Builders of guided vehicles and warehouse robots keep asking us for a drive for wheels and conveyors that needs no control cabinet. They order from our catalogue a few dozen at a time, and all they have on board is a battery and a CAN line. So I'd like a brushless servo motor with its drive electronics built in. Count on 5,000 a year.

It has to give 1.3 Nm at 3,000 rpm from 48 V all day, and 2.0 Nm in bursts. Their feeds are good for 13 A continuous and 21 A peak. The voltage can be anywhere from 19 to 72 V, and less speed at the low end is fine. It must know its shaft angle within a turn at switch-on and take a two-channel safe stop. This one has no holding brake, but a longer version with one will follow, so give the drive a 24 V output for it. Wheels and belts load the shaft end with 300 N sideways at mid-length and 100 N lengthwise, either way. I want 15,000 hours without regreasing, at -10 to 40 °C. The body should be IP65. IP21 will do at the shaft, with room for a seal.

The customers' machines are already drilled: a 70 h7 spigot 3 mm high, and four M5 screws on a 90 mm circle, put in from behind, always into a metal plate. The shaft end is 19 h6, plain, 35 mm long from the mounting face, with an M6 centre thread. Their cables have round quick-lock plugs, size 915 with 9 contacts for power and size 615 with 12 for signals, and must be able to leave to the front, the back or either side. Keep the body within 95 mm square, everything within 180 mm behind the mounting face, the connector within 75 mm above the shaft axis, and the mass under 3 kg.

# The design

## What the shaft and the battery ask for

1.3 Nm at 3,000 rpm (314 rad/s) is 408 W, and the 2.0 Nm burst is 628 W. I estimate 48 W of losses at the rated point, so the supply gives (408 + 48) / 48 = 9.5 A.

The side load acts 17.5 mm ahead of the mounting face. With bearing centres 14 and 85.5 mm behind the face, the front bearing carries 300 × 103 / 71.5 = 432 N and the rear one 132 N.

## Where the electronics go

A box on top of the motor would keep it short. But the connector is 20.6 mm high and the motor's side is 41 mm from the axis, so the 75 mm limit leaves 13 mm for boards and walls. The two boards, stacked with their plugs, need about 31 mm. They therefore stand across the axis behind the motor. The body is a 10 mm flange, a 77 mm stator housing, a 49 mm drive housing and a 23 mm finned cap: 159 mm.

One board can't do both jobs. The angle sensor must sit close to the shaft's end, and the transistors must reach the cap. So there are two round boards of 69 mm, held 22 mm apart by stand-offs.

## Torque from a 35 mm stack

The rotor is 41.1 mm over its bandage and the stack is 35 mm long, a volume of 46 cm³. Peak torque then asks for an air-gap shear of 2.0 / (2 × 46×10⁻⁶) = 22 kPa, and rated torque for 14 kPa. NdFeB surface magnets can do that. Ferrite has about a third of the remanence, so the stack would grow to roughly 105 mm and the body past 180 mm.

Ten poles and twelve slots allow a coil round each single tooth, with short end turns. A distributed winding with one slot per pole and phase has 30 slots. On a 42 mm bore that is a pitch of 4.4 mm, and a 2.8 mm opening for the winding needle would leave 1.6 mm of tooth.

Each coil has 24 turns of 1.1 mm wire. A phase has two parallel paths of two coils. I estimate 0.139 Nm per ampere, so with friction and iron loss the rated point takes 10 A rms. That is 5 A in 0.95 mm² of copper, or 5.3 A/mm², and 3 × 10² × 0.058 ohm = 17 W. The winding's own voltage at 3,000 rpm is about 36 V line peak, and 38 V with the drop at rated torque, which leaves room under 48 V. At 19 V the same ratio caps the speed at about 1,500 rpm.

## Rotor and bearings

The shaft is 42CrMo4. At the front bearing it sees 300 × 31.5 Nmm over 787 mm³, only 12 MPa, so the customer's 19 mm end sets its size. Laminations key onto it, magnets are glued between ribs, and a glass bandage of 0.25 mm holds them. At 3,000 rpm each magnet pulls outward with 12 to 13 N.

The front bearing is a 6204, fixed by shoulders and retaining rings. With 432 N radial, 100 N of pull and 89 N of spring preload its equivalent load is about 0.6 kN. Against a rating near 12.7 kN that gives some 50,000 h. The rear 6202 floats on the wave spring, because an aluminium housing grows about 0.04 mm more than the shaft between the bearings when both warm by 50 K.

## Getting 48 W out

The skin is roughly 0.05 m². At 10 W/m²K, air alone would leave it nearly 100 K above ambient, so the metal plate at the flange must take a good part of the heat. The stator is shrunk into the housing for the same reason. The six transistors give 0.8 W each and press through a silicone pad on a rib of the cap. The pad, squeezed from 2 to 1.5 mm, costs about 15 K.

## Housings, and how each is made

Both long housings are 6063 extrusions. Cast, a 77 mm long bore with 1° of draft would be 1.3 mm out on each side and need heavy boring. An extrusion is straight, and a die pays at 5,000 a year. Its corners are relieved so that the M5 screws and their 8.5 mm heads pass along the body.

The flange, rear shield and cap have posts, ribs and fins, so they are die-cast in A380 and machined at fits, joints and holes. Laminations are stamped. The lead guide and winding caps are moulded in PA6-GF30.

A dowel clocks each body joint. Four O-rings of 1.5 mm cord sit on the pilots, in glands 1.15 mm deep, a squeeze of 23 %. A fifth lies under the connector. All body screws stand outside the seals.

## Plugs and leads

I buy a twin connector that takes both plugs, turns through 300° and carries 14 A continuously. Its leads drop through its hollow neck with slack for the twist. The supply leads pass a flat on the power board's edge, to a socket on its rear face. Three phase leads come through a grommet in the shield and a notch in the control board to a second socket. These two sockets are opposite halves, so their plugs can't be swapped. A fourteen-way lead joins the boards.

## Assembly and service

The wound stator goes into its housing from behind. The flange, with bearing and rotor, goes on from the front. The shield closes over the spring with three screws, and the motor can be run on test before any electronics are in. Then come the control board, drive housing, connector, power board and its plugs, and last the cap. Four M4 × 60 screws hold cap and drive housing together, so taking the cap off also frees the housing behind the shield.

## Check against the brief

- 1.3 Nm at 3,000 rpm and 2.0 Nm peak: to be tested; the torque constant is an estimate.
- Supply current: at 48 V 9.5 A, and about 14.6 A at peak, by estimate within 13 and 21 A. But full speed at 38 V takes 456 / 38 = 12 A, so the draw down to 19 V has to be worked out, then tested.
- 19 to 72 V: to be tested; full speed is not available at the low end.
- Braking: missed. Its energy goes back to the supply. If the supply takes none, the drive blocks at 80 V, only 8 V above the highest supply. A vehicle's wheel would then roll on unbraked, so at 80 V the drive must instead short the winding through its three lower transistors. The current, heat and braking torque have to be worked out and tested; the phase plugs are good for only 30 A at peak.
- Angle at switch-on, CAN and two-channel stop: planned, but their circuits have still to be drawn, and the stop's safety level worked out; to be tested.
- 24 V brake output: missed, unless the logic supply is 24 V. The power board is to have a switch and a diode for the brake, at solder pads, but its converters make 12 and 5 V. It needs a third one, which steps 19 to 72 V up or down to 24 V; the brake's current, and the room and heat this costs on the board, have to be worked out.
- 300 N sideways: met. The shaft's 12 MPa, even quadrupled for the snap ring's groove, is far under the 300 MPa that 42CrMo4 bears in rotating bending.
- 100 N lengthwise: met. An inward push above 89 N overcomes the spring, and the shaft then shifts by the front bearing's play until the rings hold it, with 100 − 89 = 11 N on rings that bear kilonewtons.
- 15,000 h: fatigue life met with about 50,000 h; grease life to be tested.
- -10 to 40 °C: to be tested. I expect the mounted housing near 70 °C. The skin then sheds only 15 W, so the plate must take 33 W, and its size has to be worked out. On a plastic plate it would run hotter.
- IP65 body: to be tested. IP21 at the shaft: to be tested; a seat for a 20 × 30 × 7 seal is there.
- Mounting face and shaft end: met, spigot 70 h7 × 3 mm, four 5.5 mm holes on 90 mm, shaft end 19 h6 × 35 mm with M6.
- Cable directions: met to the back and sides, within the swivel's 300°. The ports face forward too, but the room there isn't proven: the plug and the cable's bend have 70 mm to the mounting face, to be worked out and tested with the customers' cables.
- Body within 95 mm: met, 82 mm wide and 84.2 mm high over the connector pad.
- Length within 180 mm: met, 159 mm for the body, and 164 mm at worst as the connector's ports swing past the back.
- Connector height within 75 mm: met, 63.8 mm.
- Under 3 kg: 2.7 kg by estimate (stator 0.73, rotor 0.80, housings 0.97, the rest 0.20), without leads and board components; to be weighed.

The drive housing is thin at its relieved corners: 1.25 mm of wall for the first 2.7 mm, where it clears the shield. Whether it stays round when turned and clamped has to be tested.

I haven't yet put the shorted winding or the 24 V converter into the model that follows. Both hold up its release: a vehicle must be able to stop, and the brief wants the brake output on this drive already.

design.py (build123d, millimetres) builds the pieces and their assembly, and ends with product, the parts list, where each made piece names the folder of its shop programs. Its other words: bodies: what moves as one, the first standing still; joins: how the copies of a body hold; joints: a tree, each at 0 in the pose drawn; holds_by: the pair that keeps a setting, or hand, or load; stops: copies that meet at the end of a range; cables: drawn only; order: each copy with the way it comes from, and how far; show: about six seconds of the product at work; stands: false if it is held, hung or bolted down; mounted: what a wall, door or bench holds; in_place: wound, tied or threaded where it sits; yearly: how many are made in a year; spec: the ratings, loads, sizes and flows of such a product; drives: what moves each axis; tolerances: datums, sizes and fits that matter, by piece. Part 1 of 2:

FILE: design.py
"""Brushless servo motor with built-in drive: 80 mm flange, 48 V, 1.3 Nm at 3000 rpm, CAN, twin swivel connector.

The body is 159 long, which is the singleturn version; the optional holding brake would add 49.
Motor coordinates: z runs aft from the mounting face along the shaft, y is up, x is right as seen from behind.
"""
import math
from functools import cache

from build123d import *


# ---- Stations along the shaft
FLANGE_T, JOINT_Z, DRIVE_HOUSING_L, BODY_L = 10, 87, 49, 159
STATOR_HOUSING_L = JOINT_Z - FLANGE_T
CAP_Z = JOINT_Z + DRIVE_HOUSING_L
SWIVEL_Z = 115

# ---- Outline of the body
HALF, CROWN_R = 41, 700
RELIEF, RELIEF_R, BEVEL_AT, EDGE_R = 26.5, 5, 38.4, 1.2
PAD_Y, PAD_HALF = 43.2, 24
PAD_BEVEL = PAD_Y - HALF
SCREW_A, SCREW_B = 22, 36
FLANGE_SCREWS = [(SCREW_A, SCREW_B), (-SCREW_B, SCREW_A), (-SCREW_A, -SCREW_B), (SCREW_B, -SCREW_A)]
CAP_SCREWS = [(SCREW_B, SCREW_A), (-SCREW_B, SCREW_A), (-SCREW_B, -SCREW_A), (SCREW_B, -SCREW_A)]
BADGE_L, BADGE_H, BADGE_T, BADGE_Y, BADGE_Z = 33, 16, 0.15, 16, 27

# ---- Screws and their holes: thread, tap drill, clearance, thread depth, drill depth
M4 = dict(d=4, pitch=0.7, core=3.3, clear=4.5, tap=12, drill=14.5, head=(7, 3.1))
M3 = dict(d=3, pitch=0.5, core=2.5, clear=3.2, tap=7.2, drill=8.5, head=(5.5, 2.4))
M2_5 = dict(d=2.5, pitch=0.45, core=2.05, clear=2.7, tap=5.7, drill=6.8, head=(4.5, 2.1))

# ---- Pilots and their O-rings
FRONT_BORE, MAIN_BORE, EXTRUDED_BORE = 73, 74, 72
PILOT_L, PILOT_PLAY = 5.5, 0.04
LEAD_L, LEAD_R = 1, 0.4
CORD, GROOVE_W, GROOVE_DEPTH, GROOVE_AT = 1.5, 2, 1.15, 1.5
STOCK, GATE_STOCK = 0.5, 0.8

# ---- One ISO 2338 dowel clocks each joint of the body
DOWEL_D, DOWEL_L, DOWEL_AT = 3, 10, (16.2, -37)
DOWEL_OUT = DOWEL_L / 2
DOWEL_SEAT = dict(d=DOWEL_D - 0.02, core=2.8, tap=6, drill=7.5)  # reamed as deep as a thread would be
DOWEL_HOLE = dict(d=DOWEL_D + 0.1, drill=DOWEL_OUT + 0.5)

# ---- Front flange: IEC face with a 70 h7 spigot and four holes for M5 on a circle of 90
CORNER_R, FLANGE_DRAFT = 5.5, 2
SPIGOT_D, SPIGOT_H, MOUNT_CIRCLE, MOUNT_D = 70, 3, 90, 5.5
POCKET_IN, POCKET_OUT, POCKET_RIB, POCKET_R, POCKET_DEPTH = 19.3, 31, 8, 2.6, 6
NOTCH_W, NOTCH_DEPTH, NOTCH_FLARE_AT, NOTCH_MOUTH_R = 8.4, 4, 3.4, 2
SEAL_D, SEAL_DEPTH, THROAT_D = 30, 7, 25  # seat of the optional DIN 3760 seal 20 x 30 x 7
FRONT_BEARING, FRONT_BEARING_Z = (20, 47, 14), 7  # 6204
BORE_RING_T, BORE_GROOVE_D, BORE_GROOVE_W = 1.75, 49.5, 1.85  # DIN 472
BOSS_R, BOSS_END, MOAT_FLOOR, SHOULDER_D, SHOULDER_RELIEF = 27, 25, 5.2, 41, 0.5
HOLLOWS, HOLLOW_D, HOLLOW_DEPTH = [(y, x) for x, y in FLANGE_SCREWS], 7, 7.5  # cored where the plate is heaviest
BORE_RING_Z, FRONT_SEAT = FRONT_BEARING_Z + FRONT_BEARING[2], FRONT_BEARING[1] - 0.02
FRONT_SEAT_LIMITS = (-0.005, 0.02)  # from the drawn size, which makes it 47 M7

# ---- Stator: 12 slots
SLOTS, LAMINATION_T, LAMINATIONS, STACK_Z = 12, 0.5, 70, 34
STACK_L = LAMINATIONS * LAMINATION_T
STATOR_D, STATOR_BORE = MAIN_BORE + 0.08, 42
STATOR_LIMITS = (-0.045, 0.045)
TOOTH_W, SHOE_X, ROOT_X, SLOT_TIP, SLOT_R, PUNCH_R = 5.2, 22.5, 33.1, (21.9, 1.4), 0.8, 0.3
HALF_SLOT = 180 / SLOTS
STACKING_CIRCLE, STACKING_D = 69, 2  # for the pins of the bonding fixture
LINER_T, LINER_PLAY, LINER_OUT, LINER_FLAP = 0.25, 0.02, 1, 1.8
WALL_R, WALL_H, SADDLE_W, SADDLE_H, LIP_X, LIP_T, LIP_H = 35.5, 8, 5.1, 3.4, 21.8, 1.1, 6
KEY_RIB_ANGLE, KEY_RIB_R, KEY_RIB_W, KEY_RIB_PLAY = 45, 34.4, 3, 0.2  # a rib in the housing's bore clocks the stator
PEG_ANGLES, PEG_R, PEG_D, PEG_H, NOTCH_D = (75, 225, 315), 34.3, 1.9, 3.8, 2.1  # unevenly spaced, so that the link ring goes on one way only
GUIDE_T, GUIDE_BORE, FUNNEL_D, FUNNEL_THROAT, PIN_POCKET_D, PIN_POCKET = 2, 42, 2.8, 1.3, 4, 1.2
WIRE_D, OVER_ENAMEL, WIRE_PITCH = 1.1, 1.13, 1.16
COIL_X, COIL_Y, END_RISE, LAYER_LIFT, LEAD_OUT = 32.28, 3.45, 0.6, 0.1, 12.4
LAYERS = (9, 7, 6, 3)  # places in each layer, the first and the last on one side only: 24 turns, 42 % of the slot, and a lane of 2 for the needle
CROSS_OVERS = (0, 0, 0, 0, 0, 0, 0, 0, 1.2, 1.4, 0.3, 0.3, 0.3, 0.3, 0.3, 1.6, 0.6, 0.6, 1.4, 1.7, 1.7, 2.9, 3.2, 2)  # how far each front end turn rides up on those under it
SENSOR_D, SENSOR_L, SENSOR_X, SENSOR_Z, SENSOR_NOTCH_R = 2.2, 12, 31, STACK_Z + STACK_L - 1, 33.2  # wedged between the outer turns of two coils

# ---- Rotor: 10 poles
POLES, CORE_BORE, CORE_FLAT, CORE_RIB_R = 10, 22, 17.4, 19.3
KEY_W, KEY_X, KEY_PLAY = 3, 10.2, 0.1  # a tongue in each lamination, which runs in the shaft's keyway
MAGNET_W, MAGNET_R, MAGNET_PLAY, BANDAGE_T = 9.8, 20.3, 0.1, 0.25
BALANCE_D, BALANCE_T = 39, 2

# ---- Shaft: end 19 h6 x 35 with a DIN 332 DS M6 centre hole
SHAFT_D, SHAFT_OUT = 19, 35
CENTRE = dict(d=6, pitch=1, core=5, tap=16, drill=21, mouth=9.6, guard=6.4, guard_depth=5)
REAR_BEARING, REAR_BEARING_Z = (15, 35, 11), 80  # 6202
JOURNAL_FIT, GLUE_GAP = 0.01, 0.05
FRONT_JOURNAL_LIMITS, REAR_JOURNAL_LIMITS = (-0.008, 0.001), (-0.003, 0.005)  # from the drawn sizes, which makes them 20 k5 and 15 m5
COLLAR_D, NECK_D, SHAFT_END, UNDERCUT_W, UNDERCUT = 26, 20, 92, 1.3, 0.2
SNAP_T, SNAP_GROOVE_D, SNAP_B = 1.2, 19.2, 1.75  # snap ring SW 20
STEM_D, STEM_L, STEM_PLAY, HOLDER_D, HOLDER_L, TARGET_D, TARGET_T = 6, 8, 0.03, 10, 5.5, 6, 2.5
COLLAR_END = STACK_Z - BALANCE_T
SEAT_END = STACK_Z + STACK_L + BALANCE_T

# ---- Rear shield, from the front of its collar
SHIELD_COLLAR_R, SHIELD_COLLAR_T, RECESS_D = 38.1, 2.5, 76.6
SHIELD_PARTING = SHIELD_COLLAR_T + 1.2
SHIELD_Z, RECESS_DEPTH = JOINT_Z, SHIELD_COLLAR_T + 0.2  # the drive housing clears the collar, and closes on the stator housing's whole face
EAR_X, EAR_Y, EAR_W, EAR_PLAY, HEAD_POCKET_D, HEAD_POCKET = 21.5, 35.5, 6.4, 0.6, 6, 5.3
EARS = [(EAR_X, EAR_Y), (-EAR_X, EAR_Y), (-EAR_X, -EAR_Y), (EAR_X, -EAR_Y)]
SHIELD_SCREWS, SHIELD_DOWEL = EARS[:3], EARS[3]
WEB_T, HUB_R, HUB_HOLE, SPRING_ROOM, RING_IN, RIB_END = 3, 21.3, 24, 2, 33.5, -2.5
SEAT_FIT = 0.02
SEAT_MOUTH = REAR_BEARING_Z - SHIELD_Z
SEAT_FLOOR = SEAT_MOUTH + REAR_BEARING[2] + SPRING_ROOM
WINDOW_X, WINDOW_L, WINDOW_W, WINDOW_R, WINDOW_DRAFT, GROMMET_T = -27.4, 8, 16, 3, 3, 0.7
POST_CIRCLE, POST_D, POST_TOP, EARTH_ANGLE = 59, 7, 13, 110

# ---- Finned cap, from its joint face
CAP_T, CAP_DRAFT, DOME_R, ROOT_R = 3, 2.5, 165, 0.7
FIN_PITCH, FIN_W, FIN_DRAFT, FIN_IN = 10.8, 6, 4, 23.5
CORNER_FIN_X, CORNER_FIN_Y, CORNER_FIN_R = 23.2, (13.3, 17.7), (6, 9)
HEAT_RIB_W = 7.5

# ---- Boards and what they carry, in each board's own coordinates
BOARD_D, BOARD_T = 69, 1.6
CONTROL_Z = SHIELD_Z + POST_TOP
STAND_OFF_AF, STAND_OFF_L, STAND_OFF_STUD = 5.5, 22, 8
POWER_Z = CONTROL_Z + STAND_OFF_L + 2 * BOARD_T
GUIDE_Z = STACK_Z + STACK_L + WALL_H
LINK_RING_Z, LINK_RING_D, LINK_RING_BORE, LEAD_HOLE = GUIDE_Z + GUIDE_T, 70, 43, 1.5
PHASE_X, PHASE_PITCH, POWER_PITCH, POWER_HOLE = -26.5, 5, 3.5, 1.9
LEAD_NOTCH_X, LEAD_NOTCH_W, EARTH_NOTCH_Y, EARTH_NOTCH_W = -22.5, 20, 18.5, 9  # in the control board
POWER_FLAT, LINK_FLAT = 25.5, 29  # the leads pass the power board at two flats, to its sockets on the side of the cap
FET_L, FET_W, FET_T, FET_PITCH, FET_X, FET_Y = 6, 5, 0.8, 7, -3.5, 11.5
FETS = [(FET_X + (k - 2.5) * FET_PITCH, FET_Y, 90 if k % 2 == 0 else -90) for k in range(6)]
PAD_L, PAD_W, PAD_T, PAD_SQUEEZE = 42, 6, 2, 0.5
HEAT_RIB_H = CAP_Z - POWER_Z - FET_T - PAD_T + PAD_SQUEEZE
SUPPLY_SOCKET, PHASE_SOCKET, POWER_LINK_SOCKET = (8.3, -1.5, 0), (-8.3, -1.5, 0), (-25, -4.5, 90)
SIGNAL_SOCKET, SENSOR_SOCKET, CONTROL_LINK_SOCKET = (10, 12, 180), (-17.5, 0, -90), (-3, -27, 0)
MR30_L, MR30_W, MR30_AXIS, MR30_DEPTH = 11.8, 5.2, 2.7, 6
MR30_BACK, MR30_FACE, MR30_MATED = 4.2, 13.2, 20.7  # from the row of pins
ANCHOR_SPAN, ANCHOR_HOLE, ANCHOR_Y = 13, 1, {True: 10, False: 5}  # the solder anchors of the male and the female socket
PICO_PITCH, PICO_W, PICO_H, PICO_DEPTH, PICO_MATED, PICO_Y = 1.25, 3.7, 4.7, 3.2, 5.7, -0.75
LUG_T, LUG_REACH, LUG_H, TERMINAL_H, PLUG_GRIP = 0.8, 5.8, 8, 4.5, 0.04

# ---- Twin connector (Intercontec ytec), from its seat: x toward the ports, z up
SEAT_BORE, SEAT_SQUARE = 20, 19.8
BASE_W, BASE_EAR, BASE_H, HEAD_Z, HEAD_TOP = 25.7, 3, 4.9, 8, 20.6
PORT_Z, PORT_Y, BARREL_R, BARREL_END, PORT_END, HEAD_BACK = 11.2, 10.7, 9.8, 34.2, 45, 12.9
SLEEVE_D, SLEEVE_BORE, INSERT_X, CONTACT_D, CONTACT_TAIL = 16.4, 14.4, 28, 1, 1.5
RECESS_W, RECESS_Y, RECESS_TOP, BASE_RIB_W = 5.6, 11.5, 15, 2
TAPER_X, SWEEP_DEPTH, SWEEP_LINE = 11, 0.3, [(-14, 18.9), (0, 17.4), (10, 13.4), (16, 9), (24, 5.2), (29, 0)]
COVER_W, COVER_R, COVER_Z, COVER_T, COVER_SCREW_X = 14.6, 17, 19.1, 1.2, 11
SWIVEL_D, SWIVEL_BORE, STOP_R, STOP_D = 18, 15, 10.4, 1.4
SWIVEL_RANGE = (-280, 20)
POWER_CONTACTS = {"A": (-3.3, 2.5), "B": (0, 4.2), "C": (3.3, 2.5), "5": (0, 0), "1": (4.5, -0.7), "2": (3.4, -3), "3": (-3.4, -3), "4": (-4.5, -0.7), "PE": (0, -3.9)}
SIGNAL_CONTACT_R, SIGNAL_CONTACTS = 4.7, 12

UP = (Align.CENTER, Align.CENTER, Align.MIN)
DOWN = (Align.CENTER, Align.CENTER, Align.MAX)


def turned(point, angle):
    c, s = math.cos(math.radians(angle)), math.sin(math.radians(angle))
    return point[0] * c - point[1] * s, point[0] * s + point[1] * c


def diagonals(circle):
    return [turned((circle / 2, 0), 45 + 90 * k) for k in range(4)]


def lean(height, angle=3):
    return height * math.tan(math.radians(angle))


def corners(sketch, points):
    return [v for v in sketch.vertices() if any(math.dist((v.X, v.Y), p) < 0.01 for p in points)]


def section(points):
    """A closed (radius, z) outline to revolve. A third number rounds that corner."""
    with BuildSketch(Plane.XZ) as s:
        Polygon(*[p[:2] for p in points], align=None)
        for p in points:
            if len(p) > 2:
                fillet(corners(s, [p[:2]]), p[2])
    return s.sketch


def band(r0, r1, z0, z1):
    return section([(r0, z0), (r1, z0), (r1, z1), (r0, z1)])


def pilot(bore, face, way):
    """A pilot for that bore, from its lead-in back to the face that it stands on."""
    r, end = (bore - PILOT_PLAY) / 2, face + way * PILOT_L
    return [(r - LEAD_R, end), (r, end - way * LEAD_L), (r, face)]


def groove(bore, face, way):
    """The O-ring groove of a pilot: floor radius, outer radius, and its two walls."""
    return bore / 2 - GROOVE_DEPTH, bore / 2, *sorted((face + way * GROOVE_AT, face + way * (GROOVE_AT + GROOVE_W)))


def tapped(size):
    """A blind tapped hole from z = 0 downward."""
    return section([(0, 0), (size["d"] / 2, 0), (size["d"] / 2, -size["tap"]), (size["core"] / 2, -size["tap"]), (size["core"] / 2, -size["drill"]), (0, -size["drill"] - lean(size["core"] / 2, 20))])


@cache
def tapped_hole(*items):
    with BuildPart() as p:
        revolve(tapped(dict(items)), Axis.Z)
    return p.part


def hole_for(size):
    return tapped_hole(*size.items())


def dowel_hole():
    """The blind hole that slips over a dowel, from z = 0 downward."""
    r, depth = DOWEL_HOLE["d"] / 2, DOWEL_HOLE["drill"]
    with BuildPart() as p:
        revolve(section([(0, 0), (r, 0), (r, -depth), (0, -depth - lean(r, 20))]), Axis.Z)
    return p.part


def from_front(places, z=0):
    return [Location((x, y, z), (180, 0, 0)) for x, y in places]


def ears(width):
    """The shield's four ears, which point away from the axis."""
    with BuildSketch() as s:
        with Locations(*[Location(ear, math.degrees(math.atan2(ear[1], ear[0]))) for ear in EARS]), Locations((-2, 0)):
            SlotCenterToCenter(4, width)
    return s.sketch


def crowned_square():
    with BuildSketch() as s:
        Rectangle(3 * HALF, 3 * HALF)
        for k in range(4):
            with Locations(Location(turned((HALF - CROWN_R, 0), 90 * k), 90 * k + 180)):
                Circle(CROWN_R, mode=Mode.INTERSECT)
    return s.sketch


def profile(pad=False):
    """The body's section: crowned sides, and corners relieved for the mounting screws."""
    with BuildSketch() as s:
        add(crowned_square())
        with PolarLocations(0, 4):
            Polygon((RELIEF, RELIEF), (BEVEL_AT, RELIEF), (BEVEL_AT + 5, RELIEF - 5), (50, 50), (RELIEF - 5, BEVEL_AT + 5), (RELIEF, BEVEL_AT), align=None, mode=Mode.SUBTRACT)
        if pad:
            side = [(RELIEF, 35), (RELIEF, PAD_Y - RELIEF + PAD_HALF), (PAD_HALF, PAD_Y)]
            Polygon(*side, *[(-x, y) for x, y in reversed(side)], align=None)
        fillet([v for v in s.vertices() if max(abs(v.X), abs(v.Y)) > RELIEF + 1], EDGE_R)
        fillet(corners(s, diagonals(RELIEF * 8 ** 0.5)), RELIEF_R)
    return s.sketch


# ======================================================================== Housing

FLANGE_FRONT = [(SPIGOT_D / 2 - lean(0.9, 30), -SPIGOT_H), (SPIGOT_D / 2, 0.9 - SPIGOT_H), (SPIGOT_D / 2, 0)]
FLANGE_SEAL_SEAT = [(SEAL_D / 2 + 0.3, -SPIGOT_H), (SEAL_D / 2, 0.6 - SPIGOT_H), (SEAL_D / 2, SEAL_DEPTH - SPIGOT_H), (THROAT_D / 2, SEAL_DEPTH - SPIGOT_H), (THROAT_D / 2, FRONT_BEARING_Z)]
FLANGE_BEARING_SEAT = [(FRONT_SEAT / 2 + LEAD_R, BOSS_END), (FRONT_SEAT / 2, BOSS_END - LEAD_L), (FRONT_SEAT / 2, FRONT_BEARING_Z)]
FLANGE_PILOT = pilot(FRONT_BORE, FLANGE_T, 1)
BORE_GROOVE = (FRONT_SEAT / 2, BORE_GROOVE_D / 2, BORE_RING_Z + BORE_RING_T - BORE_GROOVE_W, BORE_RING_Z + BORE_RING_T)


def flange_pockets():
    with BuildSketch() as s:
        Circle(POCKET_OUT)
        Circle(POCKET_IN, mode=Mode.SUBTRACT)
        for angle in (45, 135):
            Rectangle(3 * POCKET_OUT, POCKET_RIB, rotation=angle, mode=Mode.SUBTRACT)
        fillet(s.vertices(), POCKET_R)
    return s.sketch


def notches(width):
    """The four screw notches, which flare out to the flange's sides."""
    r, flare = width / 2, NOTCH_FLARE_AT
    with BuildSketch() as notch:
        Polygon((0, -r), (flare, -r), (flare + 4, -r - 4), (flare + 4, r + 4), (flare, r), (0, r), align=None)
        fillet(corners(notch, [(flare, r), (flare, -r)]), NOTCH_MOUTH_R)
        Circle(r)
    with BuildSketch() as s:
        with Locations(*[Location(place, 90 * k + 90) for k, place in enumerate(FLANGE_SCREWS)]):
            add(notch.sketch)
    return s.sketch


@cache
def flange_casting():
    """The die casting, with its turning stock; the die parts at the back of the plate."""
    parting, front, floor = FLANGE_T + GATE_STOCK, -SPIGOT_H - STOCK, FRONT_BEARING_Z - SHOULDER_RELIEF
    ring, ring_end, boss_end = FRONT_BORE / 2 + STOCK, FLANGE_T + PILOT_L + STOCK, BOSS_END + STOCK
    seal, seat, throat = SEAL_D / 2 - STOCK, FRONT_BEARING[1] / 2 - STOCK, THROAT_D / 2 - STOCK
    with BuildPart() as p:
        with BuildSketch(Plane.XY.offset(parting)) as plate:
            add(crowned_square())
            fillet(plate.vertices(), CORNER_R)
        extrude(amount=-parting - STOCK)
        draft(p.faces().sort_by(Axis.Z)[1:-1], Plane.XY.offset(parting), -FLANGE_DRAFT)
        revolve(section([(0, front), (SPIGOT_D / 2 + STOCK, front), (SPIGOT_D / 2 + STOCK + 0.2, -STOCK, 0.6), (ring + 1.5, -STOCK), (ring + 1.5, parting), (ring + 0.2, parting, 0.6), (ring, ring_end), (0, ring_end)]), Axis.Z)
        revolve(section([(0, ring_end), (0, boss_end), (BOSS_R, boss_end), (BOSS_R + lean(boss_end - ring_end, 2), ring_end)]), Axis.Z)
        revolve(section([(BOSS_R + lean(boss_end - ring_end, 2), ring_end), (BOSS_R + 0.8, MOAT_FLOOR, 1.2), (RING_IN, MOAT_FLOOR, 0.8), (RING_IN + 0.5, ring_end)]), Axis.Z, mode=Mode.SUBTRACT)
        revolve(section([(0, front), (seal, front), (seal - 0.4, SEAL_DEPTH - SPIGOT_H - STOCK, 0.8), (throat, SEAL_DEPTH - SPIGOT_H - STOCK), (throat - 0.2, floor),
                         (SHOULDER_D / 2 - SHOULDER_RELIEF, floor, 0.6), (SHOULDER_D / 2 + STOCK, FRONT_BEARING_Z + STOCK), (seat - 0.7, FRONT_BEARING_Z + STOCK, 0.8), (seat, boss_end), (0, boss_end)]), Axis.Z, mode=Mode.SUBTRACT)
        extrude(Plane.XY.offset(front) * flange_pockets(), POCKET_DEPTH + STOCK, dir=(0, 0, 1), taper=4, mode=Mode.SUBTRACT)
        fillet([e for e in p.edges().filter_by(Plane.XY) if abs(e.center().Z - POCKET_DEPTH + SPIGOT_H) < 0.01], 1)
        extrude(Plane.XY.offset(-STOCK) * notches(NOTCH_W - STOCK), NOTCH_DEPTH, dir=(0, 0, 1), taper=4, mode=Mode.SUBTRACT)
        with Locations(*[(x, y, -STOCK) for x, y in diagonals(MOUNT_CIRCLE)]):
            Cone(MOUNT_D / 2 - 0.1, MOUNT_D / 2 - 0.7, parting + STOCK, align=UP, mode=Mode.SUBTRACT)
        with Locations(*[(x, y, parting) for x, y in HOLLOWS]):
            Cone(HOLLOW_D / 2 - lean(HOLLOW_DEPTH, 4), HOLLOW_D / 2, HOLLOW_DEPTH, align=DOWN, mode=Mode.SUBTRACT)
    return p.part


def make_front_flange():
    with BuildPart() as p:
        add(flange_casting())
        air = BOSS_R + 3
        revolve(section([*FLANGE_SEAL_SEAT[::-1], *FLANGE_FRONT, (60, 0), (60, FLANGE_T), *FLANGE_PILOT[::-1], (air, FLANGE_T + PILOT_L), (air, BOSS_END), *FLANGE_BEARING_SEAT]), Axis.Z, mode=Mode.INTERSECT)
        revolve(band(*groove(FRONT_BORE, FLANGE_T, 1)), Axis.Z, mode=Mode.SUBTRACT)
        revolve(band(*BORE_GROOVE), Axis.Z, mode=Mode.SUBTRACT)
        extrude(notches(NOTCH_W), NOTCH_DEPTH, dir=(0, 0, 1), mode=Mode.SUBTRACT)
        with Locations(*diagonals(MOUNT_CIRCLE)):
            Hole(MOUNT_D / 2)
        with Locations(*FLANGE_SCREWS):
            Hole(M4["clear"] / 2)
        with Locations((*DOWEL_AT, FLANGE_T)):
            add(dowel_hole(), mode=Mode.SUBTRACT)
    return p.part


def mouth(bore, z, way):
    """The lead-in of a bore that opens at z and runs that way."""
    return [(bore / 2 + LEAD_R, z), (bore / 2, z + way * LEAD_L)]


SEAT_L, RIB_CLEAR = PILOT_L + 1, KEY_RIB_R - 0.4
STATOR_SEAT = [*mouth(MAIN_BORE, STATOR_HOUSING_L, -1), (MAIN_BORE / 2, STACK_Z - FLANGE_T), (RIB_CLEAR, STACK_Z - FLANGE_T)]
FLANGE_SEAT = [*mouth(FRONT_BORE, 0, 1), (FRONT_BORE / 2, SEAT_L), (RIB_CLEAR, SEAT_L + FRONT_BORE / 2 - RIB_CLEAR)]


def stator_profile():
    """The extruded section, with the key rib in its bore"""
    with BuildSketch() as bore:
        Circle(EXTRUDED_BORE / 2)
        with PolarLocations(KEY_RIB_R, 1, KEY_RIB_ANGLE):
            Rectangle(4, KEY_RIB_W, align=(Align.MIN, Align.CENTER), mode=Mode.SUBTRACT)
        fillet(bore.vertices(), 0.5)
    with BuildSketch() as s:
        add(profile())
        add(bore.sketch, mode=Mode.SUBTRACT)
    return s.sketch


def make_stator_housing():
    length = STATOR_HOUSING_L
    with BuildPart() as p:
        extrude(stator_profile(), length, dir=(0, 0, 1))
        revolve(section([(0, length), *STATOR_SEAT, *FLANGE_SEAT[::-1], (0, 0)]), Axis.Z, mode=Mode.SUBTRACT)
        with Locations(*from_front(FLANGE_SCREWS), *[Location((x, y, length)) for x, y in CAP_SCREWS]):
            add(hole_for(M4), mode=Mode.SUBTRACT)
        with Locations(*[(x, y, length) for x, y in SHIELD_SCREWS]):
            add(hole_for(M3), mode=Mode.SUBTRACT)
        with Locations(*from_front([DOWEL_AT]), Location((*SHIELD_DOWEL, length))):
            add(hole_for(DOWEL_SEAT), mode=Mode.SUBTRACT)
    return p.part


def drive_seat(z, way):
    return [*mouth(MAIN_BORE, z, way), (MAIN_BORE / 2, z + way * SEAT_L), (EXTRUDED_BORE / 2, z + way * (SEAT_L + 1))]


DRIVE_FRONT, DRIVE_REAR = [(RECESS_D / 2, 0), (RECESS_D / 2, RECESS_DEPTH), *drive_seat(RECESS_DEPTH, 1)], drive_seat(DRIVE_HOUSING_L, -1)
CONNECTOR_SCREWS = diagonals(SEAT_SQUARE * 2 ** 0.5)


def make_drive_housing():
    length = DRIVE_HOUSING_L
    with BuildPart() as p:
        extrude(profile(pad=True), length, dir=(0, 0, 1))
        with Locations(*CAP_SCREWS):
            Hole(M4["clear"] / 2)
        revolve(section([(0, 0), *DRIVE_FRONT, *DRIVE_REAR[::-1], (0, length)]), Axis.Z, mode=Mode.SUBTRACT)
        extrude(ears(EAR_W + EAR_PLAY), RECESS_DEPTH, dir=(0, 0, 1), mode=Mode.SUBTRACT)  # room for the shield's ears and screws
        with Locations(*SHIELD_SCREWS):
            Cylinder(HEAD_POCKET_D / 2, HEAD_POCKET, align=UP, mode=Mode.SUBTRACT)
        with Locations(*from_front([SHIELD_DOWEL])):
            add(dowel_hole(), mode=Mode.SUBTRACT)
        with Locations((*DOWEL_AT, length)):
            add(hole_for(DOWEL_SEAT), mode=Mode.SUBTRACT)
        with BuildSketch(Plane.YZ):
            Polygon((HALF, 0), (PAD_Y, 0), (PAD_Y, PAD_BEVEL), align=None)
        extrude(amount=HALF, both=True, mode=Mode.SUBTRACT)
        with Locations(Plane((0, PAD_Y, SWIVEL_Z - JOINT_Z), (0, 0, -1), (0, 1, 0))):  # Intercontec seat: 20 H11, four M2.5
            CounterSinkHole(SEAT_BORE / 2, SEAT_BORE / 2 + 0.3, 12, 90)
            with Locations(*CONNECTOR_SCREWS):
                add(hole_for(M2_5), mode=Mode.SUBTRACT)
    return p.part


SHIELD_FRONT_PILOT, SHIELD_REAR_PILOT = pilot(MAIN_BORE, 0, -1), pilot(MAIN_BORE, SHIELD_COLLAR_T, 1)
SHIELD_SEAT = [*mouth(REAR_BEARING[1] + SEAT_FIT, SEAT_MOUTH, 1), ((REAR_BEARING[1] + SEAT_FIT) / 2, SEAT_FLOOR)]
SHIELD_BACK = SHIELD_COLLAR_T + PILOT_L
BOARD_POSTS, EARTH_POST = diagonals(POST_CIRCLE), turned((POST_CIRCLE / 2, 0), EARTH_ANGLE)


@cache
def shield_casting():
    """The die casting, with its turning stock; the die parts at the back of the collar."""
    parting, ring, web, seat = SHIELD_PARTING, MAIN_BORE / 2 + STOCK, SHIELD_BACK - WEB_T, REAR_BEARING[1] / 2 - STOCK
    with BuildPart() as rib:
        with BuildSketch(Plane.YZ.offset(HUB_R - 1.5)) as s:
            root = both_sides([(web + 0.1, WEB_T / 2)])
            Polygon(*[(y, z) for z, y in both_sides([(web + 1, 3.5), (web + 0.1, 3.5), root[0], (RIB_END, WEB_T / 2 - 0.4)])], align=None)
            fillet(corners(s, [(y, z) for z, y in root]), 1)
        extrude(amount=RING_IN - HUB_R + 3, dir=(1, 0, 0))
    with BuildPart() as p:
        revolve(section([(seat, SEAT_MOUTH), (HUB_R - 0.5, SEAT_MOUTH), (HUB_R, web, 1.2), (RING_IN - 0.5, web, 1.2), (RING_IN, -PILOT_L), (ring - 0.2, -PILOT_L), (ring, -STOCK),
                         (SHIELD_COLLAR_R - 0.15, -STOCK), (SHIELD_COLLAR_R, parting), (ring, parting), (ring - 0.2, SHIELD_BACK),
                         (HUB_HOLE / 2 + 0.3, SHIELD_BACK), (HUB_HOLE / 2, SEAT_FLOOR - STOCK), (seat - 0.6, SEAT_FLOOR - STOCK, 0.8)]), Axis.Z)
        extrude(Plane.XY.offset(parting) * ears(EAR_W), -parting - STOCK, taper=2)
        with PolarLocations(0, 6, 30):
            add(rib.part)
        with Locations(*[(x, y, SHIELD_BACK) for x, y in (*BOARD_POSTS, EARTH_POST)]):
            Cone(POST_D / 2, POST_D / 2 - 0.4, POST_TOP + STOCK - SHIELD_BACK, align=UP)
        fillet(p.edges(Select.LAST).filter_by(GeomType.CIRCLE).group_by(Axis.Z)[0], ROOT_R)
        with BuildSketch(Plane.XY.offset(SHIELD_BACK)):  # window for the phase and sensor leads
            with Locations((WINDOW_X, 0)):
                RectangleRounded(WINDOW_L, WINDOW_W, WINDOW_R)
        extrude(amount=-WEB_T, taper=WINDOW_DRAFT, mode=Mode.SUBTRACT)
    return p.part


def make_grommet():
    """Lines the shield's window; z = 0 is the back of the web."""
    rim = lambda grow: RectangleRounded(WINDOW_L + 2 * grow, WINDOW_W + 2 * grow, WINDOW_R + grow)
    with BuildPart() as p:
        with BuildSketch(Plane.XY, Plane.XY.offset(-WEB_T - 1)):
            rim(GROMMET_T)
        extrude(amount=1)
        with BuildSketch():
            rim(0)
        extrude(amount=-WEB_T, taper=WINDOW_DRAFT)
        with BuildSketch():
            rim(-GROMMET_T)
        extrude(amount=WEB_T + 1, both=True, mode=Mode.SUBTRACT)
    return p.part


def make_rear_shield():
    with BuildPart() as p:
        add(shield_casting())
        revolve(section([(50, -PILOT_L), *SHIELD_FRONT_PILOT, (50, 0)]), Axis.Z, mode=Mode.SUBTRACT)
        revolve(section([(50, SHIELD_BACK), *SHIELD_REAR_PILOT, (50, SHIELD_COLLAR_T)]), Axis.Z, mode=Mode.SUBTRACT)
        revolve(band(*groove(MAIN_BORE, 0, -1)), Axis.Z, mode=Mode.SUBTRACT)
        revolve(band(*groove(MAIN_BORE, SHIELD_COLLAR_T, 1)), Axis.Z, mode=Mode.SUBTRACT)
        revolve(section([(0, SEAT_MOUTH), *SHIELD_SEAT, (0, SEAT_FLOOR)]), Axis.Z, mode=Mode.SUBTRACT)
        split(bisect_by=Plane.XY.offset(POST_TOP), keep=Keep.BOTTOM)
        with Locations(*[(x, y, POST_TOP) for x, y in (*BOARD_POSTS, EARTH_POST)]):
            add(hole_for(M3), mode=Mode.SUBTRACT)
        with Locations(*SHIELD_SCREWS):
            Hole(M3["clear"] / 2)
        with Locations(SHIELD_DOWEL):
            Hole(DOWEL_HOLE["d"] / 2)
    return p.part


CAP_PILOT = pilot(MAIN_BORE, 0, -1)
HEAT_RIB_AT = (FET_Y, FET_X)


def corner_fins():
    """Four L-shaped fins, which wrap round the cap screws."""
    (low, high), (inner, outer), far = CORNER_FIN_Y, CORNER_FIN_R, HALF + 6
    wall = RELIEF - lean(CAP_T + GATE_STOCK, CAP_DRAFT) - 0.05
    with BuildSketch() as s:
        Polygon((CORNER_FIN_X, low), (far, low), (far, high), (wall, high), (wall, far), (CORNER_FIN_X, far), align=None)
        fillet(corners(s, [(wall, high)]), inner)
        fillet(corners(s, [(CORNER_FIN_X, low)]), outer)
        mirror(about=Plane.YZ)
        mirror(about=Plane.XZ)
    return s.sketch


@cache
def cap_casting():
    """The die casting, with its turning stock; the die parts at the joint face."""
    height, rows, ring = BODY_L - CAP_Z, [(k - 1.5) * FIN_PITCH for k in range(4)], MAIN_BORE / 2 + STOCK
    with BuildPart() as outline:
        extrude(Plane.XY.offset(-GATE_STOCK) * profile(pad=True), height + GATE_STOCK + 0.5, dir=(0, 0, 1))
        draft(outline.faces().sort_by(Axis.Z)[1:-1], Plane.XY.offset(-GATE_STOCK), CAP_DRAFT)
    with BuildPart() as p:
        with Locations((0, 0, -GATE_STOCK)):
            Box(100, 100, CAP_T + GATE_STOCK, align=UP)
        with BuildSketch(Plane.XY.offset(CAP_T)):
            with GridLocations(FIN_PITCH, FIN_PITCH, 4, 4):  # the pins in the middle
                Circle(FIN_W / 2)
            with Locations(*[(x, side * (FIN_IN + 12)) for x in rows for side in (1, -1)]):
                SlotOverall(24, FIN_W, rotation=90)
            with Locations(*[(side * (FIN_IN + 12), y) for y in rows[1:3] for side in (1, -1)]):
                SlotOverall(24, FIN_W)
        extrude(amount=height - CAP_T + 1, taper=FIN_DRAFT)
        extrude(Plane.XY.offset(CAP_T) * corner_fins(), height - CAP_T, dir=(0, 0, 1), taper=CAP_DRAFT)
        floor = p.faces().filter_by(Plane.XY).group_by(Axis.Z)[1][0]
        fillet([e for w in floor.inner_wires() for e in w.edges()], ROOT_R)
        add(outline.part, mode=Mode.INTERSECT)
        with BuildSketch(Plane.XZ):
            with BuildLine():
                dome = CenterArc((0, height + 0.1 - DOME_R), DOME_R, 90, -20)
                Polyline(dome @ 1, ((dome @ 1).X, height + 5), (0, height + 5), dome @ 0)
            make_face()
        revolve(axis=Axis.Z, mode=Mode.SUBTRACT)
        revolve(section([(0, -GATE_STOCK), (ring, -GATE_STOCK), (ring - 0.2, -PILOT_L), (0, -PILOT_L)]), Axis.Z)
        revolve(section([(0, 0), (RING_IN - 0.4, 0, 1), (RING_IN, -PILOT_L), (0, -PILOT_L)]), Axis.Z, mode=Mode.SUBTRACT)
        with BuildSketch():  # the rib that takes the transistors' heat
            with Locations(HEAT_RIB_AT):
                RectangleRounded(HEAT_RIB_W, PAD_L + 1.5, 1.5)
        extrude(amount=-HEAT_RIB_H - STOCK, taper=3)
        fillet(p.edges(Select.LAST).group_by(Axis.Z)[-1], ROOT_R)
    return p.part


def make_finned_cap():
    with BuildPart() as p:
        add(cap_casting())
        revolve(section([(60, -PILOT_L), *CAP_PILOT, (60, 0)]), Axis.Z, mode=Mode.SUBTRACT)
        revolve(band(*groove(MAIN_BORE, 0, -1)), Axis.Z, mode=Mode.SUBTRACT)
        split(bisect_by=Plane.XY.offset(-HEAT_RIB_H), keep=Keep.TOP)
        with Locations(*[(x, y, CAP_T) for x, y in CAP_SCREWS]):
            Hole(M4["clear"] / 2, CAP_T)
        with Locations(*from_front([DOWEL_AT])):
            add(dowel_hole(), mode=Mode.SUBTRACT)
    return p.part


def make_badge():
    """Lies on the crowned side, which is the plane x = 0 at y = 0."""
    with BuildPart() as p:
        with BuildSketch():
            with Locations((CROWN_R, 0)):
                Circle(CROWN_R + BADGE_T)
                Circle(CROWN_R, mode=Mode.SUBTRACT)
            with Locations((0, BADGE_Y)):
                Rectangle(4, BADGE_H, mode=Mode.INTERSECT)
        extrude(amount=BADGE_L / 2, both=True)
    return p.part


# ======================================================================== Stator

def slot_wall(inset=0):
    """One side of a slot that lies along +x: the neck under the shoe, the root of the tooth, and the middle of the floor."""
    flank = TOOTH_W / 2 + inset
    return [turned((SHOE_X + lean(inset, SHOE_BEND / 2), -flank), HALF_SLOT), turned((ROOT_X - inset, -flank), HALF_SLOT), ((ROOT_X - inset) / math.cos(math.radians(HALF_SLOT)), 0)]


def both_sides(points):
    return [*points, *[(x, -y, *rest) for x, y, *rest in reversed(points) if y]]


SHOE_BEND = Vector(turned(SLOT_TIP, -HALF_SLOT)).sub((SHOE_X, -TOOTH_W / 2)).get_angle(Vector(-1, 0))  # between the tooth's flank and the back of its shoe
SLOT = both_sides([(STATOR_BORE / 2 - 2, SLOT_TIP[1]), (*SLOT_TIP, PUNCH_R), *[(*p, SLOT_R) for p in slot_wall()]])


def make_stator_lamination():
    with BuildSketch() as slot:
        Polygon(*[p[:2] for p in SLOT], align=None)
        for radius in (PUNCH_R, SLOT_R):
            fillet(corners(slot, [p[:2] for p in SLOT if p[2:] == (radius,)]), radius)
    with BuildPart() as p:
        with BuildSketch():
            Circle(STATOR_D / 2)
            Circle(STATOR_BORE / 2, mode=Mode.SUBTRACT)
            with PolarLocations(0, SLOTS):
                add(slot.sketch, mode=Mode.SUBTRACT)
            with Locations(*diagonals(STACKING_CIRCLE)):
                Circle(STACKING_D / 2, mode=Mode.SUBTRACT)
        extrude(amount=LAMINATION_T)
    return p.part


def liner_line(inset):
    """The corners of the slot liner, that far from the iron."""
    wall = slot_wall(inset)
    flap = turned((lean(inset - LINER_PLAY, SHOE_BEND / 2) - LINER_FLAP, 0), HALF_SLOT + SHOE_BEND)
    return both_sides([(wall[0][0] + flap[0], wall[0][1] + flap[1]), *wall])


def make_slot_liner():
    """One folded sheet lines the whole slot up to the shoes' tips, and stands out at both ends of the stack."""
    outside, inside = liner_line(LINER_PLAY), liner_line(LINER_PLAY + LINER_T)
    with BuildPart() as p:
        with BuildSketch(Plane.XY.offset(-LINER_OUT)) as s:
            Polygon(*outside, *inside[::-1], align=None)
            fillet(corners(s, outside[1:-1]), SLOT_R)
            fillet(corners(s, inside[1:-1]), SLOT_R - LINER_T)
        extrude(amount=STACK_L + 2 * LINER_OUT, dir=(0, 0, 1))
    return p.part


PEGS = [turned((PEG_R, 0), angle) for angle in PEG_ANGLES]


def make_winding_cap():
    """Sits between the liners' ends: a saddle and a lip for each coil, and a wall round them all, with a keyway and three pegs."""
    with BuildPart() as tooth:
        with BuildSketch(Plane.YZ.offset(LIP_X)):
            with BuildLine():
                foot, shoulder = (SADDLE_W / 2, 0), (SADDLE_W / 2 - 0.05, LINER_OUT + 0.4)
                Polyline(shoulder, foot, (-foot[0], 0), (-shoulder[0], shoulder[1]))
                ThreePointArc(shoulder, (0, SADDLE_H), (-shoulder[0], shoulder[1]))
            make_face()
        extrude(amount=ROOT_X + 1 - LIP_X, dir=(1, 0, 0))
        with BuildSketch():
            with Locations((LIP_X, 0)):
                RectangleRounded(LIP_T, SADDLE_W + 0.04, 0.3)
        extrude(amount=LIP_H, taper=1)
    with BuildPart() as p:
        Cone(WALL_R, WALL_R - lean(WALL_H, 1), WALL_H, align=UP)
        with BuildSketch() as room:
            RegularPolygon(ROOT_X + 0.05, SLOTS, major_radius=False)
            fillet(room.vertices(), SLOT_R)
        extrude(amount=WALL_H, taper=-0.5, mode=Mode.SUBTRACT)
        for z, flare in ((0, 0), (WALL_H, 1.2)):  # the keyway opens toward its mouth
            with BuildSketch(Plane.XY.offset(z)):
                with PolarLocations(KEY_RIB_R - KEY_RIB_PLAY - lean(z, 0.7), 1, KEY_RIB_ANGLE):
                    Rectangle(4, KEY_RIB_W + KEY_RIB_PLAY + flare, align=(Align.MIN, Align.CENTER))
        loft(mode=Mode.SUBTRACT)
        with PolarLocations(0, SLOTS, HALF_SLOT):
            add(tooth.part)
        with Locations(*[(x, y, WALL_H) for x, y in PEGS]):
            Cone(PEG_D / 2, PEG_D / 2 - lean(PEG_H, 1), PEG_H, align=UP)
        chamfer(p.edges().group_by(Axis.Z)[-1], 0.3)
    return p.part


def coil_runs():
    """Where the wire runs along its tooth, in winding order: each layer lies in the grooves of the one below, and runs the other way."""
    places = []
    for layer, count in enumerate(LAYERS):
        row = [(COIL_X - (k + layer % 2 / 2) * WIRE_PITCH, COIL_Y + layer * WIRE_PITCH * 3 ** 0.5 / 2) for k in range(count)]
        places += row if layer % 2 else row[::-1]
    return [(x, side * y) for x, y in places for side in (-1, 1)][1:-1]


def coil_levels():
    """The z at which each run begins, and at which the last one ends."""
    layers = [round((abs(y) - COIL_Y) / WIRE_PITCH) for _, y in coil_runs()[::2]]
    levels = [z for layer, rise in zip(layers, CROSS_OVERS) for z in (STACK_L + END_RISE + layer * LAYER_LIFT, -END_RISE - rise)]
    return [STACK_L + LEAD_OUT, *levels[1:], STACK_L + LEAD_OUT]


def make_coil():
    runs, levels = coil_runs(), coil_levels()
    with BuildPart() as p:
        with BuildLine() as wire:
            for k, run in enumerate(runs):
                straight = Line((*run, levels[k]), (*run, levels[k + 1]))
                if k + 1 < len(runs):
                    over = (Vector(run) + Vector(runs[k + 1])) / 2 + (0, 0, levels[k + 1]) + straight % 1 * (math.dist(run, runs[k + 1]) / 2)
                    ThreePointArc(straight @ 1, over, (*runs[k + 1], levels[k + 1]))
        with BuildSketch(Plane((*runs[0], levels[0]))):
            Circle(OVER_ENAMEL / 2)
        sweep(path=wire.wire())
    return p.part


def make_temperature_sensor():
    with BuildPart() as p:
        Cylinder(SENSOR_D / 2, SENSOR_L, align=DOWN)
        fillet(p.edges().sort_by(Axis.Z)[0], 0.8)
    return p.part


def coil_leads():
    """Where each coil's start and end pass through the link ring."""
    return [[turned(coil_runs()[end], HALF_SLOT * (2 * k + 1)) for end in (0, -1)] for k in range(SLOTS)]


PHASE_PADS = [(PHASE_X, k * PHASE_PITCH) for k in (-1, 0, 1)]


def make_phase_terminal():
    """A board-in crimp terminal with an insulated barrel."""
    with BuildPart() as p:
        Cylinder(1.6, TERMINAL_H, align=UP)
        Cylinder(POWER_HOLE / 2 - 0.1, BOARD_T + 0.8, align=DOWN)
    return p.part


def notched_ring(outside, bore):
    """With a notch in its rim for each peg, and one for the sensor's leads."""
    with BuildSketch() as s:
        Circle(outside / 2)
        Circle(bore / 2, mode=Mode.SUBTRACT)
        for radius, angle in (*[(PEG_R, angle) for angle in PEG_ANGLES], (SENSOR_NOTCH_R, 180)):
            with PolarLocations(radius + 2, 1, angle):
                SlotCenterToCenter(4, NOTCH_D, mode=Mode.SUBTRACT)
    return s.sketch


def make_lead_guide():
    """Insulates the link ring from the end turns, and gathers each coil end into its hole through a funnel."""
    with BuildPart() as funnel:
        revolve(section([(0, 0), (FUNNEL_D / 2, 0), (FUNNEL_THROAT / 2 + 0.02, GUIDE_T - 0.5), (FUNNEL_THROAT / 2, GUIDE_T), (0, GUIDE_T)]), Axis.Z)
    with BuildPart() as p:
        extrude(notched_ring(2 * WALL_R, GUIDE_BORE), GUIDE_T, dir=(0, 0, 1))
        with Locations(*[lead for coil in coil_leads() for lead in coil]):
            add(funnel.part, mode=Mode.SUBTRACT)
        with Locations(*[(x, y, GUIDE_T) for x, y in PHASE_PADS]):  # blind pockets take the terminals' pins and solder
            Cone(PIN_POCKET_D / 2 - 0.6, PIN_POCKET_D / 2, PIN_POCKET, align=DOWN, mode=Mode.SUBTRACT)
    return p.part


def make_link_ring():
    with BuildPart() as p:
        with BuildSketch():
            add(notched_ring(LINK_RING_D, LINK_RING_BORE))
            with Locations(*[lead for coil in coil_leads() for lead in coil]):
                Circle(LEAD_HOLE / 2, mode=Mode.SUBTRACT)
            with Locations(*PHASE_PADS):
                Circle(POWER_HOLE / 2, mode=Mode.SUBTRACT)
        extrude(amount=BOARD_T)
    return p.part


# ======================================================================== Rotor

FRONT_JOURNAL, CORE_SEAT, REAR_JOURNAL = FRONT_BEARING[0] + JOURNAL_FIT, CORE_BORE - GLUE_GAP, REAR_BEARING[0] + JOURNAL_FIT
SHAFT_FRONT = [(SHAFT_D / 2 - 0.5, -SHAFT_OUT), (SHAFT_D / 2, 0.5 - SHAFT_OUT), (SHAFT_D / 2, 0), (FRONT_JOURNAL / 2, 1), (FRONT_JOURNAL / 2, BORE_RING_Z), (COLLAR_D / 2 - 0.3, BORE_RING_Z), (COLLAR_D / 2, BORE_RING_Z + 0.3)]
SHAFT_REAR = [(REAR_JOURNAL / 2 - LEAD_R, SHAFT_END), (REAR_JOURNAL / 2, SHAFT_END - LEAD_L), (REAR_JOURNAL / 2, REAR_BEARING_Z), (NECK_D / 2 - 0.3, REAR_BEARING_Z), (NECK_D / 2, REAR_BEARING_Z - 0.3),
              (NECK_D / 2, SEAT_END + 3), (CORE_SEAT / 2, SEAT_END), (CORE_SEAT / 2, COLLAR_END), (COLLAR_D / 2 - 0.3, COLLAR_END), (COLLAR_D / 2, COLLAR_END - 0.3)]
SHAFT_GROOVES = [(SNAP_GROOVE_D / 2, FRONT_BEARING_Z - SNAP_T), (FRONT_JOURNAL / 2 - UNDERCUT, BORE_RING_Z - UNDERCUT_W), (CORE_SEAT / 2 - UNDERCUT, COLLAR_END), (REAR_JOURNAL / 2 - UNDERCUT, REAR_BEARING_Z)]
STEM_REAM, STEM_DRILL, STEM_PILOT = STEM_L + 1.5, STEM_L + 3, STEM_D - 0.2


def make_shaft():
    c, tip = CENTRE, -SHAFT_OUT
    cone = (c["mouth"] - c["guard"]) / 2 / math.tan(math.radians(30))
    centre = [(0, tip + c["drill"] + lean(c["core"] / 2, 20)), (c["core"] / 2, tip + c["drill"]), (c["core"] / 2, tip + c["tap"]), (c["d"] / 2, tip + c["tap"]), (c["d"] / 2, tip + c["guard_depth"]),
              (c["guard"] / 2, tip + c["guard_depth"]), (c["guard"] / 2, tip + cone), (c["mouth"] / 2, tip)]
    stem = [(STEM_D / 2 + 0.5, SHAFT_END), (STEM_D / 2, SHAFT_END - 0.5), (STEM_D / 2, SHAFT_END - STEM_REAM), (STEM_PILOT / 2, SHAFT_END - STEM_REAM), (STEM_PILOT / 2, SHAFT_END - STEM_DRILL),
            (0, SHAFT_END - STEM_DRILL - lean(STEM_PILOT / 2, 20))]
    with BuildPart() as p:
        revolve(section([*centre, *SHAFT_FRONT, *SHAFT_REAR[::-1], *stem]), Axis.Z)
        for radius, z in SHAFT_GROOVES:
            revolve(band(radius, radius + 1, z, z + UNDERCUT_W), Axis.Z, mode=Mode.SUBTRACT)
        with BuildSketch(Plane.YZ.offset(KEY_X - KEY_PLAY)):  # the keyway runs out at the neck
            with Locations((0, (STACK_Z + REAR_BEARING_Z) / 2)):
                SlotCenterToCenter(REAR_BEARING_Z - STACK_Z, KEY_W + KEY_PLAY, rotation=90)
        extrude(amount=2, mode=Mode.SUBTRACT)
    return p.part


def rotor_outline():
    """Ten flats for the magnets, with a locating rib between each two."""
    half = (MAGNET_W + MAGNET_PLAY) / 2
    rib = math.sqrt(CORE_RIB_R ** 2 - half ** 2)
    return [turned(point, 360 * k / POLES) for k in range(POLES) for point in ((rib, -half), (CORE_FLAT, -half), (CORE_FLAT, half), (rib, half))]


def core_bore():
    with BuildSketch() as s:
        Circle(CORE_BORE / 2)
        with Locations((KEY_X + 2, 0)):
            Rectangle(4, KEY_W, mode=Mode.SUBTRACT)
        fillet([v for v in s.vertices() if v.X > 0], LAMINATION_T / 2)
    return s.sketch


def make_rotor_lamination():
    with BuildPart() as p:
        with BuildSketch() as s:
            Polygon(*rotor_outline(), align=None)
            fillet(s.vertices(), LAMINATION_T / 2)
            add(core_bore(), mode=Mode.SUBTRACT)
        extrude(amount=LAMINATION_T)
    return p.part


def make_magnet():
    with BuildPart() as p:
        with BuildSketch() as s:
            Circle(MAGNET_R)
            with Locations((CORE_FLAT + 5, 0)):
                Rectangle(10, MAGNET_W, mode=Mode.INTERSECT)
            chamfer(s.vertices().group_by(Axis.X)[0], 0.3)
        extrude(amount=STACK_L)
    return p.part


def make_bandage():
    with BuildPart() as p:
        revolve(band(MAGNET_R, MAGNET_R + BANDAGE_T, 0, STACK_L), Axis.Z)
    return p.part


def make_balance_ring():
    with BuildPart() as p:
        revolve(band(CORE_BORE / 2, BALANCE_D / 2, 0, BALANCE_T), Axis.Z)
    return p.part

HOLDER_STEM = [((STEM_D - STEM_PLAY) / 2 - 0.3, -STEM_L), ((STEM_D - STEM_PLAY) / 2, 0.8 - STEM_L), ((STEM_D - STEM_PLAY) / 2, 0), (HOLDER_D / 2 - 0.3, 0), (HOLDER_D / 2, 0.3)]
HOLDER_POCKET = [((TARGET_D + GLUE_GAP) / 2 + 0.3, HOLDER_L), ((TARGET_D + GLUE_GAP) / 2, HOLDER_L - 0.3), ((TARGET_D + GLUE_GAP) / 2, HOLDER_L - TARGET_T)]


def make_magnet_holder():
    with BuildPart() as p:
        revolve(section([(0, -STEM_L), *HOLDER_STEM, (HOLDER_D / 2, HOLDER_L), *HOLDER_POCKET, (0, HOLDER_L - TARGET_T)]), Axis.Z)
    return p.part


def make_encoder_magnet():
    with BuildPart() as p:
        Cylinder(TARGET_D / 2, TARGET_T, align=UP)
        chamfer(p.edges().filter_by(GeomType.CIRCLE), 0.15)
    return p.part


def make_bearing_ring(size, outer):
    bore, outside, width = size
    split_at = bore + 0.32 * (outside - bore)
    with BuildPart() as p:
        revolve(band(split_at / 2 + 0.3, outside / 2, 0, width) if outer else band(bore / 2, split_at / 2, 0, width), Axis.Z)
        chamfer(p.edges().filter_by(GeomType.CIRCLE).group_by(SortBy.RADIUS)[-1 if outer else 0], 0.3)
        with Locations((0, 0, width / 2)):  # balls, cage and both seals go with the outer ring
            Torus((bore + outside) / 4, 0.15 * (outside - bore) + 0.03 * (not outer), mode=Mode.ADD if outer else Mode.SUBTRACT)
    return p.part


def make_bore_ring():
    """DIN 472 - 47 x 1.75, as it lies in its groove."""
    r = BORE_GROOVE_D / 2
    with BuildPart() as p:
        with BuildSketch():
            Circle(r)
            with Locations((0, 1)):
                Circle(r - 3.4, mode=Mode.SUBTRACT)
            with Locations(*[turned((r - 3.5, 0), 90 + side * 19) for side in (1, -1)]):
                Circle(2.9)
                Circle(1.25, mode=Mode.SUBTRACT)
            with Locations((0, r)):
                Rectangle(9, 14, mode=Mode.SUBTRACT)
        extrude(amount=BORE_RING_T)
    return p.part


def make_snap_ring():
    with BuildPart() as p:
        revolve(band(SNAP_GROOVE_D / 2, SNAP_GROOVE_D / 2 + SNAP_B, 0, SNAP_T), Axis.Z, 340)
    return p.part


def make_wave_spring():
    """Three waves, 3.8 high when free, pressed to the room behind the rear bearing."""
    strip, inner, outer = 0.46, 14, 17.4
    rise = (SPRING_ROOM - strip) / 2
    with BuildPart() as p:
        rims = [Edge.make_spline([Vector(*turned((r, 0), a), rise * (1 + math.cos(math.radians(3 * a)))) for a in range(0, 360, 10)], periodic=True) for r in (inner, outer)]
        add(Solid.extrude(Face.make_surface_from_curves(*rims), (0, 0, strip)))
    return p.part


def make_o_ring(bore):
    with BuildPart() as p:
        Torus((bore + CORD) / 2, CORD / 2)
    return p.part


def star(across):
    """A hexalobular recess."""
    with BuildSketch() as s:
        Circle(across / 2)
        with PolarLocations(0.54 * across, 6):
            Circle(0.18 * across, mode=Mode.SUBTRACT)
    return s.sketch


def make_screw(size, length):
    """ISO 14580 cheese head screw."""
    (head, high), r = size["head"], size["d"] / 2
    with BuildPart() as p:
        revolve(section([(0, high), (head / 2, high, high / 6), (head / 2, 0), (r, 0), (r, r / 4 - length), (0.75 * r, -length), (0, -length)]), Axis.Z)
        extrude(Plane.XY.offset(high) * star(0.95 * size["d"]), high / 2, dir=(0, 0, -1), mode=Mode.SUBTRACT)
    return p.part


def make_dowel():
    with BuildPart() as p:
        revolve(section([(0, 0), (DOWEL_D / 2 - 0.15, 0), (DOWEL_D / 2, 0.5), (DOWEL_D / 2, DOWEL_L - 0.5), (DOWEL_D / 2 - 0.15, DOWEL_L), (0, DOWEL_L)]), Axis.Z)
    return p.part


def make_stand_off():
    with BuildPart() as p:
        with BuildSketch():
            RegularPolygon(STAND_OFF_AF / 2, 6, major_radius=False)
        extrude(amount=STAND_OFF_L)
        Cylinder(M3["d"] / 2, STAND_OFF_STUD, align=DOWN)
        chamfer(p.edges().group_by(Axis.Z)[0], 0.4)
        with Locations((0, 0, STAND_OFF_L)):
            add(hole_for(M3), mode=Mode.SUBTRACT)
    return p.part


# ======================================================================== Drive electronics

def make_control_board():
    with BuildPart() as p:
        with BuildSketch():
            Circle(BOARD_D / 2)
            with Locations((LEAD_NOTCH_X, 0)):
                RectangleRounded(HALF, LEAD_NOTCH_W, 3, align=(Align.MAX, Align.CENTER), mode=Mode.SUBTRACT)
            with Locations((EARTH_POST[0], EARTH_NOTCH_Y)):
                RectangleRounded(EARTH_NOTCH_W, HALF, 3, align=(Align.CENTER, Align.MIN), mode=Mode.SUBTRACT)
            with Locations(*BOARD_POSTS):
                Circle(M3["clear"] / 2, mode=Mode.SUBTRACT)
        extrude(amount=BOARD_T)
    return p.part


def on_board(spot, z=BOARD_T):
    return Location((*spot[:2], z), (0, 0, spot[2]))


def under_board(spot):
    return on_board(spot, 0) * Rot(180, 0, 0)


def make_power_board():
    with BuildPart() as p:
        with BuildSketch():
            Circle(BOARD_D / 2)
            with Locations((-LINK_FLAT, -POWER_FLAT)):
                Rectangle(BOARD_D, BOARD_D, align=(Align.MIN, Align.MIN), mode=Mode.INTERSECT)
            with Locations(*BOARD_POSTS):
                Circle(M3["clear"] / 2, mode=Mode.SUBTRACT)
            for spot, male in ((SUPPLY_SOCKET, True), (PHASE_SOCKET, False)):
                with Locations(spot[:2]):
                    with GridLocations(POWER_PITCH, 0, 3, 1):
                        Circle(POWER_HOLE / 2, mode=Mode.SUBTRACT)
                    with Locations((0, -ANCHOR_Y[male])), GridLocations(ANCHOR_SPAN, 0, 2, 1):
                        Circle(ANCHOR_HOLE / 2, mode=Mode.SUBTRACT)
        extrude(amount=BOARD_T)
    return p.part


def make_mosfet():
    """Hangs under the board, with its cooling face away from it."""
    with BuildPart() as p:
        Box(FET_L - 0.6, FET_W, FET_T, align=DOWN)
        with GridLocations(0, 1.27, 1, 4):
            Box(FET_L, 0.45, 0.2, align=DOWN)
    return p.part


def make_thermal_pad():
    with BuildPart() as p:
        with BuildSketch():
            RectangleRounded(PAD_L, PAD_W, 1)
        extrude(amount=PAD_T)
    return p.part


def keyed(length, width):
    """The outline of a power plug: one end square and one round, so that it goes in one way only."""
    with BuildSketch() as s:
        Rectangle(length, width)
        fillet(s.vertices().group_by(Axis.X)[0], 0.45 * width)
    return s.sketch


def across_socket(y):
    """A plane across a power socket, which lies on its board with the mouth toward +y."""
    return Plane((0, y, MR30_AXIS), (1, 0, 0), (0, 1, 0))


def make_power_socket(male):
    """The male half has the shroud. Supply and phases take opposite halves, so that their plugs can't be swapped."""
    floor, pin = MR30_FACE - MR30_DEPTH, POWER_HOLE / 2 - 0.1
    with BuildPart() as p:
        extrude(across_socket(MR30_BACK) * keyed(MR30_L, MR30_W), (MR30_FACE if male else floor) - MR30_BACK)
        extrude(across_socket(floor) * keyed(MR30_L - 1.4, MR30_W - 1.4), MR30_DEPTH, mode=Mode.SUBTRACT if male else Mode.ADD)
        with GridLocations(POWER_PITCH, 0, 3, 1):
            with Locations((0, -1, MR30_AXIS)):
                Box(2, MR30_BACK + 1, 2, align=(Align.CENTER, Align.MIN, Align.CENTER))
            with Locations((0, 0, MR30_AXIS)):
                Cylinder(pin, MR30_AXIS + BOARD_T + 1, align=DOWN)
        with Locations((0, ANCHOR_Y[male])), GridLocations(ANCHOR_SPAN, 0, 2, 1):
            Box(2.4, 1.6, MR30_AXIS + 0.5, align=UP)
            Cylinder(ANCHOR_HOLE / 2 - 0.1, BOARD_T + 0.6, align=DOWN)
    return p.part


def make_power_plug(male):
    with BuildPart() as p:
        extrude(across_socket(MR30_MATED) * keyed(MR30_L, MR30_W), MR30_FACE - MR30_MATED - MR30_DEPTH * male)
        if male:
            extrude(across_socket(MR30_FACE + 0.2) * keyed(MR30_L - 1.4, MR30_W - 1.4 - PLUG_GRIP), -MR30_DEPTH - 1, mode=Mode.SUBTRACT)
        else:
            extrude(across_socket(MR30_FACE) * keyed(MR30_L - 1.4, MR30_W - 1.4 + PLUG_GRIP), 0.2 - MR30_DEPTH)
    return p.part


def signal_nose(ways, grip=0):
    """The outline of a signal plug, with two keying ribs on one side."""
    length = (ways + 0.3) * PICO_PITCH
    with BuildSketch() as s:
        with Locations((0, PICO_Y)):
            Rectangle(length, PICO_W - 1.6 + grip)
            with Locations((length / 2 - 0.3, 1.1), (0.3 - length / 2, 1.1)):
                Rectangle(0.6, 0.6)
    return s.sketch
